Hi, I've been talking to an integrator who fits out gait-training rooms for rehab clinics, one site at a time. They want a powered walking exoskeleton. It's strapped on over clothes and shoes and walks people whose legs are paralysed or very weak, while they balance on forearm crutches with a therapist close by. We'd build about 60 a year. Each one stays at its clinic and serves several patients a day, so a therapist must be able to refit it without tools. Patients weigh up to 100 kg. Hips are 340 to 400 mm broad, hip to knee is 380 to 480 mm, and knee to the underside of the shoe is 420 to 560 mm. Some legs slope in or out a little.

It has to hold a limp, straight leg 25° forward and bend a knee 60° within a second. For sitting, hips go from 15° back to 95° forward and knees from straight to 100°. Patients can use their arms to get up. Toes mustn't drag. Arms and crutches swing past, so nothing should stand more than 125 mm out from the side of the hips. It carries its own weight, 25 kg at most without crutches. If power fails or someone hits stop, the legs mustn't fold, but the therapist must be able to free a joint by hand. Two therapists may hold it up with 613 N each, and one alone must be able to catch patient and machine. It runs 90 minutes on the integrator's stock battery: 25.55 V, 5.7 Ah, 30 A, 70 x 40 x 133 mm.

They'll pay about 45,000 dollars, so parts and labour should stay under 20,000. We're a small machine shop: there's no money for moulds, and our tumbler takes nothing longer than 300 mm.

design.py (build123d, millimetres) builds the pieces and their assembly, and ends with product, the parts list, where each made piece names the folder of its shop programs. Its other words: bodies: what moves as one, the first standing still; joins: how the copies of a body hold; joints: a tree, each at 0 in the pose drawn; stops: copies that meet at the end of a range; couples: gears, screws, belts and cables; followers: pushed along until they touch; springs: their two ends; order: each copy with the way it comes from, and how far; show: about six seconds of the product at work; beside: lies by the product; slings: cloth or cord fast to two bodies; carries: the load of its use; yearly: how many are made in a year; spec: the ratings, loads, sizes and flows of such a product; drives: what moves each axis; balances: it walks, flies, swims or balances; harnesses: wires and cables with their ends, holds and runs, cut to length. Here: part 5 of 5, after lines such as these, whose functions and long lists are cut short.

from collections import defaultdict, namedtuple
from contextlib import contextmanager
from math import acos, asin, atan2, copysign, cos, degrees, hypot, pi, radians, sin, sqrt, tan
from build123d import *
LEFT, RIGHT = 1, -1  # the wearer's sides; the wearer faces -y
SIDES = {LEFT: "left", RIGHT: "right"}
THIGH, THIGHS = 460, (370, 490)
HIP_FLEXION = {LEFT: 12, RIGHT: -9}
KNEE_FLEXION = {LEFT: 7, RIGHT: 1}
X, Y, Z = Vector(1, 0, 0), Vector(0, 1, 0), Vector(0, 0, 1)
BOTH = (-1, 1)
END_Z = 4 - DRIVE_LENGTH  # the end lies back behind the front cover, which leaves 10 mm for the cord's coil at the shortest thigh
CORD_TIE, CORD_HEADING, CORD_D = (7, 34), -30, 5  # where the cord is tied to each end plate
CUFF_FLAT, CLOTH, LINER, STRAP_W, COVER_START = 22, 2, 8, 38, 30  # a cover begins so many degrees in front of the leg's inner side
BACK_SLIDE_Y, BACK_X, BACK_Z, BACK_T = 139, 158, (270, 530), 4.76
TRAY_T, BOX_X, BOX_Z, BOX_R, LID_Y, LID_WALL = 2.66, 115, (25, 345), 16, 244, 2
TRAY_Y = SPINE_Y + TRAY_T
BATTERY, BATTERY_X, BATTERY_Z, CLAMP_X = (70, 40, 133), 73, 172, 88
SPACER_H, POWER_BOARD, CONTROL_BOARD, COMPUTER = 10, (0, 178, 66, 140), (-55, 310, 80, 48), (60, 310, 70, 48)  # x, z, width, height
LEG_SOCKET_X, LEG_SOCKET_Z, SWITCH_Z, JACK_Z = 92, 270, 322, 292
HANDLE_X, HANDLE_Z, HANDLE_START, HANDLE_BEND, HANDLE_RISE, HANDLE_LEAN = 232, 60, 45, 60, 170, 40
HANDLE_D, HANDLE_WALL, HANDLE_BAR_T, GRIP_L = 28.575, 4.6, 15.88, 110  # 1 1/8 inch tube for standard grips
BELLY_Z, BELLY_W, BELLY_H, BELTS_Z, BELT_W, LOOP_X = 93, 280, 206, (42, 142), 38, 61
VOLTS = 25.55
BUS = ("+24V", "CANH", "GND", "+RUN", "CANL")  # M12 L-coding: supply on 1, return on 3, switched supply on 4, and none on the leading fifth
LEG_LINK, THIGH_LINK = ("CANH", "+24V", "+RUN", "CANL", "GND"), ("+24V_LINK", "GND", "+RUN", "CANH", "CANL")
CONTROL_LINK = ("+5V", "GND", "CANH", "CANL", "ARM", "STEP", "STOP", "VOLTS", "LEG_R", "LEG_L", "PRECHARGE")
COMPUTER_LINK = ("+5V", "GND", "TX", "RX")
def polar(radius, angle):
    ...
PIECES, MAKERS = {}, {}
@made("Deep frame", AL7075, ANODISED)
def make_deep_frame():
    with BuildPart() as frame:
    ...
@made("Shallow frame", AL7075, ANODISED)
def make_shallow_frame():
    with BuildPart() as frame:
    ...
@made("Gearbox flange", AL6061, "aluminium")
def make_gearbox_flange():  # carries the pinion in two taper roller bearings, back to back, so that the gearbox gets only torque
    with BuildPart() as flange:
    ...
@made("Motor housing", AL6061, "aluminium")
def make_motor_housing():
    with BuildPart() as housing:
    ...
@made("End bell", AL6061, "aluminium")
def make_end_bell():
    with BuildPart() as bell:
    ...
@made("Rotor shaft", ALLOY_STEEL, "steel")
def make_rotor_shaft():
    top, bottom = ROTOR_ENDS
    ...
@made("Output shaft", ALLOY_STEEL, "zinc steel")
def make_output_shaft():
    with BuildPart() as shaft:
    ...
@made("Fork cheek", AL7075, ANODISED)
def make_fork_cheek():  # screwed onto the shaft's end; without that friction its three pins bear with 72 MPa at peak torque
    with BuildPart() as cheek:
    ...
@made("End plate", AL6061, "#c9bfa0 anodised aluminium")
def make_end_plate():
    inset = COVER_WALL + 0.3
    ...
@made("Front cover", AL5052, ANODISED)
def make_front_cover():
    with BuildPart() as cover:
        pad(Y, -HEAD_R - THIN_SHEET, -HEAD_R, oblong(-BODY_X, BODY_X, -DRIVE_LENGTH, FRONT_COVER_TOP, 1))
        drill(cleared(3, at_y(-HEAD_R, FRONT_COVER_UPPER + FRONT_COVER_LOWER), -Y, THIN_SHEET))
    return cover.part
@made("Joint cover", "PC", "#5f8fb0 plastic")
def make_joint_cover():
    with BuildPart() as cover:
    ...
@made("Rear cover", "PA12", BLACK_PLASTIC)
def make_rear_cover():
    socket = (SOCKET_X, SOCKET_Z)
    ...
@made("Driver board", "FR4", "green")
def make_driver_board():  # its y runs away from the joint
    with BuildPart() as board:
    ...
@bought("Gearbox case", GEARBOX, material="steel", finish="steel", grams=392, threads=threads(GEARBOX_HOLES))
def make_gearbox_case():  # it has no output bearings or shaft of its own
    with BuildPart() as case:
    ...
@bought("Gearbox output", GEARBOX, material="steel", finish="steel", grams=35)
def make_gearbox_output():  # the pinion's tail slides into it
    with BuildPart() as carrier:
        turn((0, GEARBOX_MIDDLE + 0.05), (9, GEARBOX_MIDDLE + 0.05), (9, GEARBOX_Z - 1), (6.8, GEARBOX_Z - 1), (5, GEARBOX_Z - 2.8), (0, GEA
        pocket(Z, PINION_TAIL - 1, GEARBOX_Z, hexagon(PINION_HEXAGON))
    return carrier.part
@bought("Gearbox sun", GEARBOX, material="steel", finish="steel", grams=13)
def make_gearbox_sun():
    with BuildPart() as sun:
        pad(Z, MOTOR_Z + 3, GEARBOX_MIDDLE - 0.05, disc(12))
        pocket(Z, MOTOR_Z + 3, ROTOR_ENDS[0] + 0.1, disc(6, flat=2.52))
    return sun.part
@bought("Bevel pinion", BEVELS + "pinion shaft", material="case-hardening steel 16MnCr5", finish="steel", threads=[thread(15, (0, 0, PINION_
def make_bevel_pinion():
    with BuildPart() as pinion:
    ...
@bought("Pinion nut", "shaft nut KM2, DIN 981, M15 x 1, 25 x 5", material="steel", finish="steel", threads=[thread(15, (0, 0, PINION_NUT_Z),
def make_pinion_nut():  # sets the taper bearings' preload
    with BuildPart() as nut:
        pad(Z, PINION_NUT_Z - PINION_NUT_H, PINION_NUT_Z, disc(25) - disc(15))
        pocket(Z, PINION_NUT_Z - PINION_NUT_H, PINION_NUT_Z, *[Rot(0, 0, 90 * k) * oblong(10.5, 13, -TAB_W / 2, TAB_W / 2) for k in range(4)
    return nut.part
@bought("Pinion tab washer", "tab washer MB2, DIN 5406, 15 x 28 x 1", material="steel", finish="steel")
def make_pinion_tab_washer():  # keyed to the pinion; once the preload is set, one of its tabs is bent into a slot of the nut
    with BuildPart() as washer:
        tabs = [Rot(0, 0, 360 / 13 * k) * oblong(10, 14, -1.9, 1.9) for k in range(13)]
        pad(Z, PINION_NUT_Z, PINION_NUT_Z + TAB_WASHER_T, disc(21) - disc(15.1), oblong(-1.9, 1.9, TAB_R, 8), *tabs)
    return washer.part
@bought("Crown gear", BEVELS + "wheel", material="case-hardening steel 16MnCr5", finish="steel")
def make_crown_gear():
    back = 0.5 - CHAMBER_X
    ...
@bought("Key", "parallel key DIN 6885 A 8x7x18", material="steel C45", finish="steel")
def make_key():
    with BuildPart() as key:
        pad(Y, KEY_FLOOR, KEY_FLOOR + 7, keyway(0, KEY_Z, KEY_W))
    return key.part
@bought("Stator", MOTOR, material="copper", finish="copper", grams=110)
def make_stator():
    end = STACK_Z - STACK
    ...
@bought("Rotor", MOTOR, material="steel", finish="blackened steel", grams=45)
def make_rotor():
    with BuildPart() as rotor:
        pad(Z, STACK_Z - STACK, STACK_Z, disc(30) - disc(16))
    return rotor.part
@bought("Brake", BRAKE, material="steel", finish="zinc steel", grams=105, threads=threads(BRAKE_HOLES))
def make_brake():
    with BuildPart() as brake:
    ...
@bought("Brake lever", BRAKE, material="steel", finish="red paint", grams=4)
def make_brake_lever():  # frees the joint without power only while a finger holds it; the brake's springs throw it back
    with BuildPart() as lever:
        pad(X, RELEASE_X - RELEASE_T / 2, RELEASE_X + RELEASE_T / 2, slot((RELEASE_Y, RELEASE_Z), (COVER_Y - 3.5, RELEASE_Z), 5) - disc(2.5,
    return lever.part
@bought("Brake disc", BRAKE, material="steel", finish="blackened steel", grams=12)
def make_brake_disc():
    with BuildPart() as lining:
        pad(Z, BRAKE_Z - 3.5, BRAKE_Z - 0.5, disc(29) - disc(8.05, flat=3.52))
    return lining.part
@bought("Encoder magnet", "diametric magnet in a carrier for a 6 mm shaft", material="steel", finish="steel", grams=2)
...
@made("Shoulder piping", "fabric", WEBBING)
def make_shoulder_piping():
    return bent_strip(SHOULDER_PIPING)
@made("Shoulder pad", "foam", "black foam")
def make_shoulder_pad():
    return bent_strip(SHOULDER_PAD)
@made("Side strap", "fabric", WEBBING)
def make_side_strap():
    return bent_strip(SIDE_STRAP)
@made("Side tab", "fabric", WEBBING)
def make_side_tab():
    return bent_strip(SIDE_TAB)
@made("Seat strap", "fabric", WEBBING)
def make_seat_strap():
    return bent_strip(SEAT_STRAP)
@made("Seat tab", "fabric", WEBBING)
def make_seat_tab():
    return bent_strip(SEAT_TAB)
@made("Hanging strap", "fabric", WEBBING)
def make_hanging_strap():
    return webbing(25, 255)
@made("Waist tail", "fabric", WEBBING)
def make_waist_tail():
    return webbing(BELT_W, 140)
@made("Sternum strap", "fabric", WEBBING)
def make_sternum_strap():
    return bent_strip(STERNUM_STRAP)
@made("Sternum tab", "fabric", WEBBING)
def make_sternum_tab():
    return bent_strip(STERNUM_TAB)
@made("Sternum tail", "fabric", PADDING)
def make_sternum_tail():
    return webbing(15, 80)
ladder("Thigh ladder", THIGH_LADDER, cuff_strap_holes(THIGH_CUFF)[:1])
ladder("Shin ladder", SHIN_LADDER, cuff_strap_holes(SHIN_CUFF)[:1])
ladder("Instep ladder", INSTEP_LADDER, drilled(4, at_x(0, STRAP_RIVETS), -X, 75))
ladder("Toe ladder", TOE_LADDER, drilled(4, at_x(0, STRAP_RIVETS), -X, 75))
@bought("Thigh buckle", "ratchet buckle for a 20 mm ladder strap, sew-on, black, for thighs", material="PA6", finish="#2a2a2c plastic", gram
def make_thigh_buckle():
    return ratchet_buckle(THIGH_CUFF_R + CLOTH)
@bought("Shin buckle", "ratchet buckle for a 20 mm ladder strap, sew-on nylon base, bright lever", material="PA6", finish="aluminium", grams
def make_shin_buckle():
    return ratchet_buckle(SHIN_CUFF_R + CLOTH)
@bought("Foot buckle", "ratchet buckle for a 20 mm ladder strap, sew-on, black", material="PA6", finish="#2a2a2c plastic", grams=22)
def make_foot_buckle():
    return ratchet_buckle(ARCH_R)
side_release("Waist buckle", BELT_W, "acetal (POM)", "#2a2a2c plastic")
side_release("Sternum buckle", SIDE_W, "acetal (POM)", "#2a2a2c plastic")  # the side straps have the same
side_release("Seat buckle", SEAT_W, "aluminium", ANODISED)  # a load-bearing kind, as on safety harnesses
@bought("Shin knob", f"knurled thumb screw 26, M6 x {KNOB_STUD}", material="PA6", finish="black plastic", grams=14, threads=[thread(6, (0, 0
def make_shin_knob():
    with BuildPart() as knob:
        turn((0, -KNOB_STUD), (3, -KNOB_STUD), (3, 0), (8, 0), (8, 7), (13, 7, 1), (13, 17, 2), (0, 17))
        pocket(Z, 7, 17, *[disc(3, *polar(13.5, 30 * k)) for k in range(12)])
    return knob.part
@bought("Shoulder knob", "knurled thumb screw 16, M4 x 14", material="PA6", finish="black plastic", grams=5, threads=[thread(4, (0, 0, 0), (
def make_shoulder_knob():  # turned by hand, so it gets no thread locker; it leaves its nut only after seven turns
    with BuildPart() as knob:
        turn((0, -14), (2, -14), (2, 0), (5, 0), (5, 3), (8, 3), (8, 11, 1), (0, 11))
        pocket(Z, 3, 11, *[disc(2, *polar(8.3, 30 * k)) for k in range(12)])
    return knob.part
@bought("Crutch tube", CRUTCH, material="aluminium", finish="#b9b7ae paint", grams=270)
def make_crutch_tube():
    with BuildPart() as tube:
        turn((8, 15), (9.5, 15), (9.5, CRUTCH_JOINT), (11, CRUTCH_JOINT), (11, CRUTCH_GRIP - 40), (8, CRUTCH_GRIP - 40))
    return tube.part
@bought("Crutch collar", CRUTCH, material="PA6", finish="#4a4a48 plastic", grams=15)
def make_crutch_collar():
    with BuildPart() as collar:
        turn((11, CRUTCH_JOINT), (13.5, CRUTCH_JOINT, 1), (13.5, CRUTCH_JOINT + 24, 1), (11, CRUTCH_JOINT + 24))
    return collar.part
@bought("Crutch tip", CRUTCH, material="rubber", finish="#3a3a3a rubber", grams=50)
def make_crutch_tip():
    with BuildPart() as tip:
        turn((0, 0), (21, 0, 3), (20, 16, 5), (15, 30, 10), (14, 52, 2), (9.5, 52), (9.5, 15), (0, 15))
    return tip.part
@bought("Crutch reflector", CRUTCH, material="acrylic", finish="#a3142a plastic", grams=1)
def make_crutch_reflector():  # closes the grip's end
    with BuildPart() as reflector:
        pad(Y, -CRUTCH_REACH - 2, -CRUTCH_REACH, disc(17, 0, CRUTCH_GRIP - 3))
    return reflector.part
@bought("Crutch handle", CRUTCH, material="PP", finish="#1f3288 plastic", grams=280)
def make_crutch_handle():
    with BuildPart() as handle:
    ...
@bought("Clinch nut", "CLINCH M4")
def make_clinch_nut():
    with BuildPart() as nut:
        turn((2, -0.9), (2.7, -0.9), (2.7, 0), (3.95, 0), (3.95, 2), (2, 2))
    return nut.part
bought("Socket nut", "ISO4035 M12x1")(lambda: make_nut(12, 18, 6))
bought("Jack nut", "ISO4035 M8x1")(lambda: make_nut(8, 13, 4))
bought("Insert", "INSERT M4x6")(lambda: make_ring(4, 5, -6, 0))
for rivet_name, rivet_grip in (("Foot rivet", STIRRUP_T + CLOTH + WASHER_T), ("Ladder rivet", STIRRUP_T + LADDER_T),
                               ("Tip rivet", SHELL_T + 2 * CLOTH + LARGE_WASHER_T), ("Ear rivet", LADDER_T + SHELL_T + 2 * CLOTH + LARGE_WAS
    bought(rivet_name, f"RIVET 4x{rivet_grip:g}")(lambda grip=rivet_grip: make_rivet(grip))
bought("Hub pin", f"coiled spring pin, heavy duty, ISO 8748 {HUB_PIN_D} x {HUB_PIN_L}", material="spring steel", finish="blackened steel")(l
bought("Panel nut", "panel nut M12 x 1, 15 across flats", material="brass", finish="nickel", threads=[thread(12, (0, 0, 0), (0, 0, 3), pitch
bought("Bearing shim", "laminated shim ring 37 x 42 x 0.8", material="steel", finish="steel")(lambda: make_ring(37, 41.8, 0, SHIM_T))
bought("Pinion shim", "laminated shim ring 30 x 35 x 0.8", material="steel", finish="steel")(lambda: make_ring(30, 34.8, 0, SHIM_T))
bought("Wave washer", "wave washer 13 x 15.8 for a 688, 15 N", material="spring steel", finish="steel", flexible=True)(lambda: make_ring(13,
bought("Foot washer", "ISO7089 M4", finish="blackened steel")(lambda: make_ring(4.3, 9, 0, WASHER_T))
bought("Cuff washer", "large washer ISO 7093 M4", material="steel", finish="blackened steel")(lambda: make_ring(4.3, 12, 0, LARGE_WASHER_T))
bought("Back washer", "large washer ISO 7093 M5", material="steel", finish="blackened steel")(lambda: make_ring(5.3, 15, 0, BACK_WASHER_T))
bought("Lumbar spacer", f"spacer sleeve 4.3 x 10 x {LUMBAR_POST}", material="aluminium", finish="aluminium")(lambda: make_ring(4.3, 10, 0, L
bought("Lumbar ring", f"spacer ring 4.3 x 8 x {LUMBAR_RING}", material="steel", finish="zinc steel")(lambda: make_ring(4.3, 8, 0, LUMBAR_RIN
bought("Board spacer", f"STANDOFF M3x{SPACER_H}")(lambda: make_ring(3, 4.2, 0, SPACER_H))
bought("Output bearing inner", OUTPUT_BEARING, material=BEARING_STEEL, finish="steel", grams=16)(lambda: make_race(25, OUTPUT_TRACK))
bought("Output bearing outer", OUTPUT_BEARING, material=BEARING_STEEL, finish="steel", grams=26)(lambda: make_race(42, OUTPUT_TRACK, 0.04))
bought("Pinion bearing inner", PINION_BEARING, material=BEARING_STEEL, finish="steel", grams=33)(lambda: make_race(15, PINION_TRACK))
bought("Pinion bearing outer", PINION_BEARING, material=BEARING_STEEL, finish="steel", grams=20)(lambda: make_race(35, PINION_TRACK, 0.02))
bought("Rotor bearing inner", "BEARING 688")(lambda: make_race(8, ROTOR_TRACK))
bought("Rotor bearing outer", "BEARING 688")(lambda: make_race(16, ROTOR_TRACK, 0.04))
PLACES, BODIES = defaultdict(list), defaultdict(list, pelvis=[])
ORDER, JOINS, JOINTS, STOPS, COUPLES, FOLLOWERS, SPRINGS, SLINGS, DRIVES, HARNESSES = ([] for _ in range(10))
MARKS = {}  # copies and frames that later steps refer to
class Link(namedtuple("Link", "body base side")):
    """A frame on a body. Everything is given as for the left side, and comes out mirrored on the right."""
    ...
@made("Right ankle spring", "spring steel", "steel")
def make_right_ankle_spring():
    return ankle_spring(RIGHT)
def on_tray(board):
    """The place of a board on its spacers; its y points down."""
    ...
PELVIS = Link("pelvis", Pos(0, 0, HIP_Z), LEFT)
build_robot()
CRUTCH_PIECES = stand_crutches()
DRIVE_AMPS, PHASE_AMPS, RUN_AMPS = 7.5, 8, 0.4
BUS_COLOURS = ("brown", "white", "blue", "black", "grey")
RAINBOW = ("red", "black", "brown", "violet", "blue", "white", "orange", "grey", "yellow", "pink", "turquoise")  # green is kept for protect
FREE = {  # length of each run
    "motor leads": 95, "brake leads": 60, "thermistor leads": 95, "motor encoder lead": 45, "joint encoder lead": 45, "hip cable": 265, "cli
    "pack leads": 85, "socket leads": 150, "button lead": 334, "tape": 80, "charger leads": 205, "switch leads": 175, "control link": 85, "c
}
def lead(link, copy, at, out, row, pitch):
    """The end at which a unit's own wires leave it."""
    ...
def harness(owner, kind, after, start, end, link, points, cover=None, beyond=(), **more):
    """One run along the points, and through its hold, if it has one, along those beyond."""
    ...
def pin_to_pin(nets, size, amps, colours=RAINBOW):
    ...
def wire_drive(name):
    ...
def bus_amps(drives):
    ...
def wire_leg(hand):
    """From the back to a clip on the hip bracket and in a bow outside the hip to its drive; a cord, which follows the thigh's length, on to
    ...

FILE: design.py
def wire_thigh(hand):
    """From board to board under the rear covers, tied to both end plates. Between them it makes one turn of a coil, which folds flat between the rails."""
    ends, holds, runs = {}, {}, []
    for joint in ("hip", "knee"):
        marks = MARKS[f"{hand} {joint}"]
        drive = marks["drive"]
        ends[joint] = {"board": marks["board"], "ref": "J2"}
        holds[f"{joint} tie"] = {"tie": marks["end_plate"], "at": drive.point(*CORD_TIE, END_Z - CORD_D / 2), "along": drive.way(Vector(polar(1, CORD_HEADING)))}
        runs.append([joint, FREE["cord end"], *map(drive.point, [(-8, 41, -105), (-11, 46, -145), (-11, 45, END_Z + 12), (-5, 41, END_Z)]), f"{joint} tie"])
    half_turn = [(19, 20, 38), (15, 0, 20)]
    coil = [*half_turn, (0, -8, 0), *[(-x, y, -z) for x, y, z in half_turn[::-1]]]
    runs.append(["hip tie", FREE["coil"], *[MARKS[f"{hand} hip"]["drive"].point(x, y, z - THIGH / 2) for x, y, z in coil], "knee tie"])
    cores = (("AWG16", DRIVE_AMPS), ("AWG16", DRIVE_AMPS), ("AWG22", RUN_AMPS), ("AWG22", 0.05), ("AWG22", 0.05))  # the two for CAN are a twisted pair
    HARNESSES.append({"name": f"{hand} thigh cable".capitalize(), "after": MARKS[hand]["wired_after"], "ends": ends, "holds": holds, "runs": [{"via": via, "cover": "sleeve"} for via in runs],
                      "wires": [[net, f"hip.{pin}", f"knee.{pin}", f"{size} PTFE {colour}", amps] for pin, (net, (size, amps), colour) in enumerate(zip(THIGH_LINK, cores, RAINBOW), 1)]})


def wire_box():
    box, high, amps = MARKS["box"], LID_Y - 12, bus_amps(2)

    def to_power(owner, kind, start, reference, link, points, wires, cover=None, **more):
        harness(owner, kind, box["wired after"], start, {"board": box["Power board"], "ref": reference, "keyed": f"a label that reads {reference}"}, link, points, cover, wires=wires, **more)

    for side, pack_plug, leg_plug in ((RIGHT, "J1", "J2"), (LEFT, "J3", "J4")):
        hand, half = SIDES[side], Link(PELVIS.body, PELVIS.base, side)
        letter = hand[0].upper()
        to_power(hand, "pack leads", lead(half, box["battery", side], (52, TRAY_Y + BATTERY[1], BATTERY_Z), Y, X, 4), pack_plug, half, [(42, high + 4, 152)],
                 pin_to_pin(("GND", f"+PACK_{letter}"), "AWG12 silicone", 2 * DRIVE_AMPS + 1, ("black", "red")))
        to_power(hand, "socket leads", lead(half, box["socket", side], (LEG_SOCKET_X, TRAY_Y + 6, LEG_SOCKET_Z), Y, X, 3), leg_plug, half, [(78, high - 12, 258), (40, high + 3, 220)],
                 [[f"{net}_{letter}" if pin == 1 else net, f"a.{pin}", f"b.{LEG_LINK.index(net) + 1}", f"AWG{14 if amps[net] > 1 else 16} silicone {colour}", amps[net]]
                  for pin, (net, colour) in enumerate(zip(BUS, BUS_COLOURS), 1)])
        button, handle = box["button", side]
        bend_centre = Vector(HANDLE_X - HANDLE_BEND, 0, HANDLE_BEND)
        through_tube = [*(bend_centre + (X * HANDLE_BEND).rotate(Axis.Y, angle) for angle in (0, 45, 90)), (HANDLE_START + 60, 0, 0), (HANDLE_START - 5, 0, 0)]
        wires = [["+ON", "a.1", "b.1", "AWG22 red", 1.7], ["+RUN", "a.2", "b.3", "AWG22 orange", 1.7]] if side == RIGHT else pin_to_pin(("STEP", "GND"), "AWG24", 0.01, ("white", "black"))
        to_power("stop" if side == RIGHT else "step", "button lead", lead(handle, button, (HANDLE_X, 0, HANDLE_RISE - BUTTON_DEPTH), -Z, Y, 2), "J7" if side == RIGHT else "J8",
                 handle, through_tube, wires, "twisted", holds={"tape": {"by": "tape", "on": box["bar"], "at": half.point(24, TRAY_Y + HANDLE_BAR_T + 2, 78), "along": half.way(Z)}})
    # The lid's two leads stay loose loops, so that it can be lifted before they are unplugged
    to_power("", "charger leads", lead(PELVIS, box["jack"], (0, LID_Y - 13, JACK_Z), -Y, X, 2.5), "J5", PELVIS, [(8, 208, 270), (22, 212, 240), (8, 226, 185), (0, 222, 145)],
             pin_to_pin(("+CHARGER", "GND"), "AWG18 silicone", 7), "twisted")
    spades = {"on": box["switch"], "by": "spade 4.8", "at": PELVIS.point(0, LID_Y - 17.1, SWITCH_Z), "out": PELVIS.way(-Y), "row": PELVIS.way(X), "pitch": 7}
    to_power("", "switch leads", spades, "J6", PELVIS, [(-3, 194, 308), (-10, 205, 280), (-25, 228, 250), (-8, 222, 218)], pin_to_pin(("+KEY", "+ON"), "AWG22", 2, ("red", "orange")), "twisted")
    to_power("", "control link", {"board": box["Control board"], "ref": "J1"}, "J9", PELVIS, [(-25, 220, 266)], pin_to_pin(CONTROL_LINK, "AWG24", 1.2), "sleeve")
    computer = PELVIS.moved(on_tray(COMPUTER))
    socket = {"on": box["Computer"], "by": "JST XH 4", "at": computer.point(COMPUTER_SOCKET), "out": computer.way(Z), "row": computer.way(X)}
    harness("", "computer link", box["wired after"], {"board": box["Control board"], "ref": "J2"}, socket, PELVIS, [(-15, 214, 334), (15, 216, 332), (38, 216, 305)], "twisted",
            wires=pin_to_pin(COMPUTER_LINK, "AWG24", 0.8))


wire_box()
for leg in SIDES.values():
    wire_drive(f"{leg} hip")
    wire_drive(f"{leg} knee")
    wire_leg(leg)

def copies(piece):
    shape = MAKERS[piece]()
    return [place * shape for place in PLACES[piece]]


def stride(left, right, seconds):
    move = {}
    for side, (hip, knee, ankle) in zip(SIDES, (left, right)):
        hand = SIDES[side]
        move |= {f"{hand} hip": hip - HIP_FLEXION[side], f"{hand} knee": knee - KNEE_FLEXION[side], f"{hand} ankle": ankle - HIP_FLEXION[side] + KNEE_FLEXION[side]}
    return {"move": move, "seconds": seconds}


def from_the_pelvis_out(joints, body="pelvis"):
    return [later for joint in joints if joint["on"] == body for later in (joint, *from_the_pelvis_out(joints, joint["moves"]))]


LOADS = [  # a leg on the back of its cuff and in its straps, the wearer in the seat strap, the harness and the belts, and wearer and robot caught by the handles
    *({"on": shell, "newtons": newtons, "way": link.way(way), "at": link.point(cuff.line.across(run, 0, cuff.tip_rivets[0][1])[0])}
      for (link, cuff), shell in zip(MARKS["left"]["cuffs"], MARKS["left"]["shells"])
      for newtons, way, run in ((330, Y, 1.5 * pi * cuff.radius + CUFF_FLAT), (165, -Y, cuff.tip_rivets[0][0]))),
    *({"on": anchor, "newtons": 490, "way": end.way(Y), "at": end.point(-ANCHOR_T / 2, SEAT_EYE, 0)} for anchor, end in MARKS["seat"].values()),
    *({"on": MARKS["back plate"], "newtons": 265, "way": [0, -1, 0], "at": PELVIS.point(s * ANCHOR_POINTS[0][0], BACK_SLIDE_Y, ANCHOR_POINTS[0][1])} for s in BOTH),
    *({"on": MARKS["lumbar clamp"], "newtons": 265, "way": [0, -1, 0], "at": PELVIS.point(0, LUMBAR_CLAMP_Y + LUMBAR_CLAMP_T, z)} for z in BELTS_Z),
    *({"on": MARKS["box"]["grip", LEFT], "newtons": 613, "way": way} for way in ([0, 0, -1], [0, 1, 0])),
]
AHEAD, BEHIND, STANCE, SWING, STAIR = (12, 7, 5), (-9, 1, -10), (10, 21, -11), (32, 60, -10), (66, 80, -10)

if __name__ == "__main__":
    assembly = Compound(children=[
        *copies("Deep frame"),  # Deep frame
        *copies("Shallow frame"),  # Shallow frame
        *copies("Gearbox flange"),  # Gearbox flange
        *copies("Motor housing"),  # Motor housing
        *copies("End bell"),  # End bell
        *copies("Rotor shaft"),  # Rotor shaft
        *copies("Output shaft"),  # Output shaft
        *copies("Fork cheek"),  # Fork cheek
        *copies("End plate"),  # End plate
        *copies("Front cover"),  # Front cover
        *copies("Joint cover"),  # Joint cover
        *copies("Rear cover"),  # Rear cover
        *copies("Driver board"),  # Driver board
        *copies("Gearbox case"),  # Gearbox case
        *copies("Gearbox output"),  # Gearbox output
        *copies("Gearbox sun"),  # Gearbox sun
        *copies("Bevel pinion"),  # Bevel pinion
        *copies("Pinion nut"),  # Pinion nut
        *copies("Pinion tab washer"),  # Pinion tab washer
        *copies("Crown gear"),  # Crown gear
        *copies("Key"),  # Key
        *copies("Stator"),  # Stator
        *copies("Rotor"),  # Rotor
        *copies("Brake"),  # Brake
        *copies("Brake lever"),  # Brake lever
        *copies("Brake disc"),  # Brake disc
        *copies("Encoder magnet"),  # Encoder magnet
        *copies("Motor encoder"),  # Motor encoder
        *copies("Encoder ring"),  # Encoder ring
        *copies("Read head"),  # Read head
        *copies("Heat pad"),  # Heat pad
        *copies("Rail lining"),  # Rail lining
        *copies("Bus socket"),  # Bus socket
        *copies("Light pipe"),  # Light pipe
        *copies("Bus plug"),  # Bus plug
        *copies("Socket cap"),  # Socket cap
        *copies("Thigh rail"),  # Thigh rail
        *copies("Cuff arm"),  # Cuff arm
        *copies("Cuff nut"),  # Cuff nut
        *copies("Left thigh shell"),  # Left thigh shell
        *copies("Right thigh shell"),  # Right thigh shell
        *copies("Thigh cover"),  # Thigh cover
        *copies("Thigh liner"),  # Thigh liner
        *copies("Thigh strap"),  # Thigh strap
        *copies("Thigh tab"),  # Thigh tab
        *copies("Ladder keeper"),  # Ladder keeper
        *copies("Shank strut"),  # Shank strut
        *copies("Knee plate"),  # Knee plate
        *copies("Shank bar"),  # Shank bar
        *copies("Pivot washer"),  # Pivot washer
        *copies("Eversion lining"),  # Eversion lining
        *copies("Shank nut"),  # Shank nut
        *copies("Shin slide"),  # Shin slide
        *copies("Shin arm"),  # Shin arm
        *copies("Left shin shell"),  # Left shin shell
        *copies("Right shin shell"),  # Right shin shell
        *copies("Shin cover"),  # Shin cover
        *copies("Shin liner"),  # Shin liner
        *copies("Shin strap"),  # Shin strap
        *copies("Shin tab"),  # Shin tab
        *copies("Ankle housing"),  # Ankle housing
        *copies("Ankle plate"),  # Ankle plate
        *copies("Left ankle hood"),  # Left ankle hood
        *copies("Right ankle hood"),  # Right ankle hood
        *copies("Plunger"),  # Plunger
        *copies("Spring seat"),  # Spring seat
        *copies("Ankle spring"),  # Ankle spring
        *copies("Right ankle spring"),  # Right ankle spring
        *copies("Stop rod"),  # Stop rod
        *copies("Ankle bush"),  # Ankle bush
        *copies("Ankle pin"),  # Ankle pin
        *copies("Ankle collar"),  # Ankle collar
        *copies("Foot bracket"),  # Foot bracket
        *copies("Sole plate"),  # Sole plate
        *copies("Tread"),  # Tread
        *copies("Instep stirrup"),  # Instep stirrup
        *copies("Toe stirrup"),  # Toe stirrup
        *copies("Heel stop"),  # Heel stop
        *copies("Instep strap"),  # Instep strap
        *copies("Toe strap"),  # Toe strap
        *copies("Pelvic beam"),  # Pelvic beam
        *copies("Pelvic arm"),  # Pelvic arm
        *copies("Clamp plate"),  # Clamp plate
        *copies("Thigh nut"),  # Thigh nut
        *copies("Seat anchor"),  # Seat anchor
        *copies("Width nut"),  # Width nut
        *copies("Width screw"),  # Width screw
        *copies("Screw lug"),  # Screw lug
        *copies("Width crank"),  # Width crank
        *copies("Hip bracket"),  # Hip bracket
        *copies("Tilt lining"),  # Tilt lining
        *copies("Tilt handle"),  # Tilt handle
        *copies("Cable clip"),  # Cable clip
        *copies("Spine"),  # Spine
        *copies("Back slide"),  # Back slide
        *copies("Back plate"),  # Back plate
        *copies("Shoulder clamp"),  # Shoulder clamp
        *copies("Back pad"),  # Back pad
        *copies("Back cover"),  # Back cover
        *copies("Lumbar plate"),  # Lumbar plate
        *copies("Lumbar clamp"),  # Lumbar clamp
        *copies("Tray"),  # Tray
        *copies("Lid"),  # Lid
        *copies("Tablet holder"),  # Tablet holder
        *copies("Battery clamp"),  # Battery clamp
        *copies("Battery pad"),  # Battery pad
        *copies("Battery pack"),  # Battery pack
        *copies("Power board"),  # Power board
        *copies("Control board"),  # Control board
        *copies("Computer"),  # Computer
        *copies("Handle tube"),  # Handle tube
        *copies("Handle bar"),  # Handle bar
        *copies("Grip"),  # Grip
        *copies("Stop button"),  # Stop button
        *copies("Step button"),  # Step button
        *copies("Leg socket"),  # Leg socket
        *copies("Main switch"),  # Main switch
        *copies("Charge socket"),  # Charge socket
        *copies("Corset"),  # Corset
        *copies("Corset liner"),  # Corset liner
        *copies("Belly cover"),  # Belly cover
        *copies("Belly pad"),  # Belly pad
        *copies("Waist strap"),  # Waist strap
        *copies("Flank strap"),  # Flank strap
        *copies("Belly band"),  # Belly band
        *copies("Strap loop"),  # Strap loop
        *copies("Shoulder strap"),  # Shoulder strap
        *copies("Shoulder piping"),  # Shoulder piping
        *copies("Shoulder pad"),  # Shoulder pad
        *copies("Side strap"),  # Side strap
        *copies("Side tab"),  # Side tab
        *copies("Seat strap"),  # Seat strap
        *copies("Seat tab"),  # Seat tab
        *copies("Hanging strap"),  # Hanging strap
        *copies("Waist tail"),  # Waist tail
        *copies("Sternum strap"),  # Sternum strap
        *copies("Sternum tab"),  # Sternum tab
        *copies("Sternum tail"),  # Sternum tail
        *copies("Thigh ladder"),  # Thigh ladder
        *copies("Shin ladder"),  # Shin ladder
        *copies("Instep ladder"),  # Instep ladder
        *copies("Toe ladder"),  # Toe ladder
        *copies("Thigh buckle"),  # Thigh buckle
        *copies("Shin buckle"),  # Shin buckle
        *copies("Foot buckle"),  # Foot buckle
        *copies("Waist buckle"),  # Waist buckle
        *copies("Waist buckle tongue"),  # Waist buckle tongue
        *copies("Sternum buckle"),  # Sternum buckle
        *copies("Sternum buckle tongue"),  # Sternum buckle tongue
        *copies("Seat buckle"),  # Seat buckle
        *copies("Seat buckle tongue"),  # Seat buckle tongue
        *copies("Shin knob"),  # Shin knob
        *copies("Crutch tube"),  # Crutch tube
        *copies("Crutch collar"),  # Crutch collar
        *copies("Crutch tip"),  # Crutch tip
        *copies("Crutch reflector"),  # Crutch reflector
        *copies("Crutch handle"),  # Crutch handle
        *copies("Clinch nut"),  # Clinch nut
        *copies("Socket nut"),  # Socket nut
        *copies("Jack nut"),  # Jack nut
        *copies("Insert"),  # Insert
        *copies("Foot rivet"),  # Foot rivet
        *copies("Ladder rivet"),  # Ladder rivet
        *copies("Tip rivet"),  # Tip rivet
        *copies("Ear rivet"),  # Ear rivet
        *copies("Hub pin"),  # Hub pin
        *copies("Panel nut"),  # Panel nut
        *copies("Bearing shim"),  # Bearing shim
        *copies("Pinion shim"),  # Pinion shim
        *copies("Wave washer"),  # Wave washer
        *copies("Foot washer"),  # Foot washer
        *copies("Cuff washer"),  # Cuff washer
        *copies("Back washer"),  # Back washer
        *copies("Lumbar spacer"),  # Lumbar spacer
        *copies("Lumbar ring"),  # Lumbar ring
        *copies("Board spacer"),  # Board spacer
        *copies("Output bearing inner"),  # Output bearing inner
        *copies("Output bearing outer"),  # Output bearing outer
        *copies("Pinion bearing inner"),  # Pinion bearing inner
        *copies("Pinion bearing outer"),  # Pinion bearing outer
        *copies("Rotor bearing inner"),  # Rotor bearing inner
        *copies("Rotor bearing outer"),  # Rotor bearing outer
        *copies("Cap screw M4x12"),  # Cap screw M4x12
        *copies("Cap screw M4x20"),  # Cap screw M4x20
        *copies("Set screw M4x5"),  # Set screw M4x5
        *copies("Cam lever M6x25"),  # Cam lever M6x25
        *copies("Tilt pin"),  # Tilt pin
        *copies("Button screw M4x10"),  # Button screw M4x10
        *copies("Cam lever M8x25"),  # Cam lever M8x25
        *copies("Cap screw M6x25"),  # Cap screw M6x25
        *copies("Button screw M5x10"),  # Button screw M5x10
        *copies("Button screw M5x30"),  # Button screw M5x30
        *copies("Button screw M3x6"),  # Button screw M3x6
        *copies("Button screw M4x6"),  # Button screw M4x6
        *copies("Button screw M4x8"),  # Button screw M4x8
        *copies("Frame dowel"),  # Frame dowel
        *copies("Cap screw M3x8"),  # Cap screw M3x8
        *copies("Cap screw M3x10"),  # Cap screw M3x10
        *copies("Cap screw M2.5x12"),  # Cap screw M2.5x12
        *copies("Cap screw M2x10"),  # Cap screw M2x10
        *copies("Cap screw M4x35"),  # Cap screw M4x35
        *copies("Countersunk screw M4x12"),  # Countersunk screw M4x12
        *copies("Stop pin"),  # Stop pin
        *copies("Cap screw M2.5x8"),  # Cap screw M2.5x8
        *copies("Countersunk screw M3x12"),  # Countersunk screw M3x12
        *copies("Bright button screw M3x5"),  # Bright button screw M3x5
        *copies("Countersunk screw M6x16"),  # Countersunk screw M6x16
        *copies("Cuff guide"),  # Cuff guide
        *copies("Cam lever M8x74"),  # Cam lever M8x74
        *copies("Thigh guide"),  # Thigh guide
        *copies("Cam lever M6x75"),  # Cam lever M6x75
        *copies("Cam lever M6x20"),  # Cam lever M6x20
        *copies("Button screw M6x16"),  # Button screw M6x16
        *copies("Set screw M6x40"),  # Set screw M6x40
        *copies("Countersunk screw M5x12"),  # Countersunk screw M5x12
        *copies("Countersunk screw M5x16"),  # Countersunk screw M5x16
        *copies("Bright button screw M2.5x6"),  # Bright button screw M2.5x6
        *copies("Eversion pin"),  # Eversion pin
        *copies("Cam lever M6x50"),  # Cam lever M6x50
        *copies("Shin guide"),  # Shin guide
        *copies("Bright button screw M3x6"),  # Bright button screw M3x6
        *copies("Button screw M5x16"),  # Button screw M5x16
        *copies("Shoulder knob"),  # Shoulder knob
        *copies("Countersunk screw M4x16"),  # Countersunk screw M4x16
        *copies("Countersunk screw M4x35"),  # Countersunk screw M4x35
        *copies("Button screw M6x10"),  # Button screw M6x10
    ])

product = {
    "name": "Gait-training exoskeleton",
    "yearly": 60,
    "pieces": PIECES,
    "bodies": dict(BODIES),
    "joins": JOINS,
    "joints": from_the_pelvis_out(JOINTS),
    "stops": STOPS,
    "couples": COUPLES,
    "followers": FOLLOWERS,
    "springs": SPRINGS,
    "slings": SLINGS,
    "drives": DRIVES,
    "harnesses": HARNESSES,
    "order": ORDER,
    "show": [stride(STANCE, SWING, 0.9), stride(BEHIND, AHEAD, 0.8), stride(SWING, STANCE, 0.9), stride(AHEAD, BEHIND, 0.8),
             stride(STAIR, STANCE, 1.3), stride(AHEAD, BEHIND, 1.3)],
    "balances": True,  # it walks; its wearer keeps the balance, on crutches
    "beside": CRUTCH_PIECES,  # they are in the wearer's hands, and move with them
    "carries": [{"on": [MARKS[hand]["sole"] for hand in SIDES.values()], "newtons": 981}],  # a wearer of 100 kg
    "spec": {"grams": 25000 + 2 * 615, "volts": VOLTS, "loads": LOADS},
}
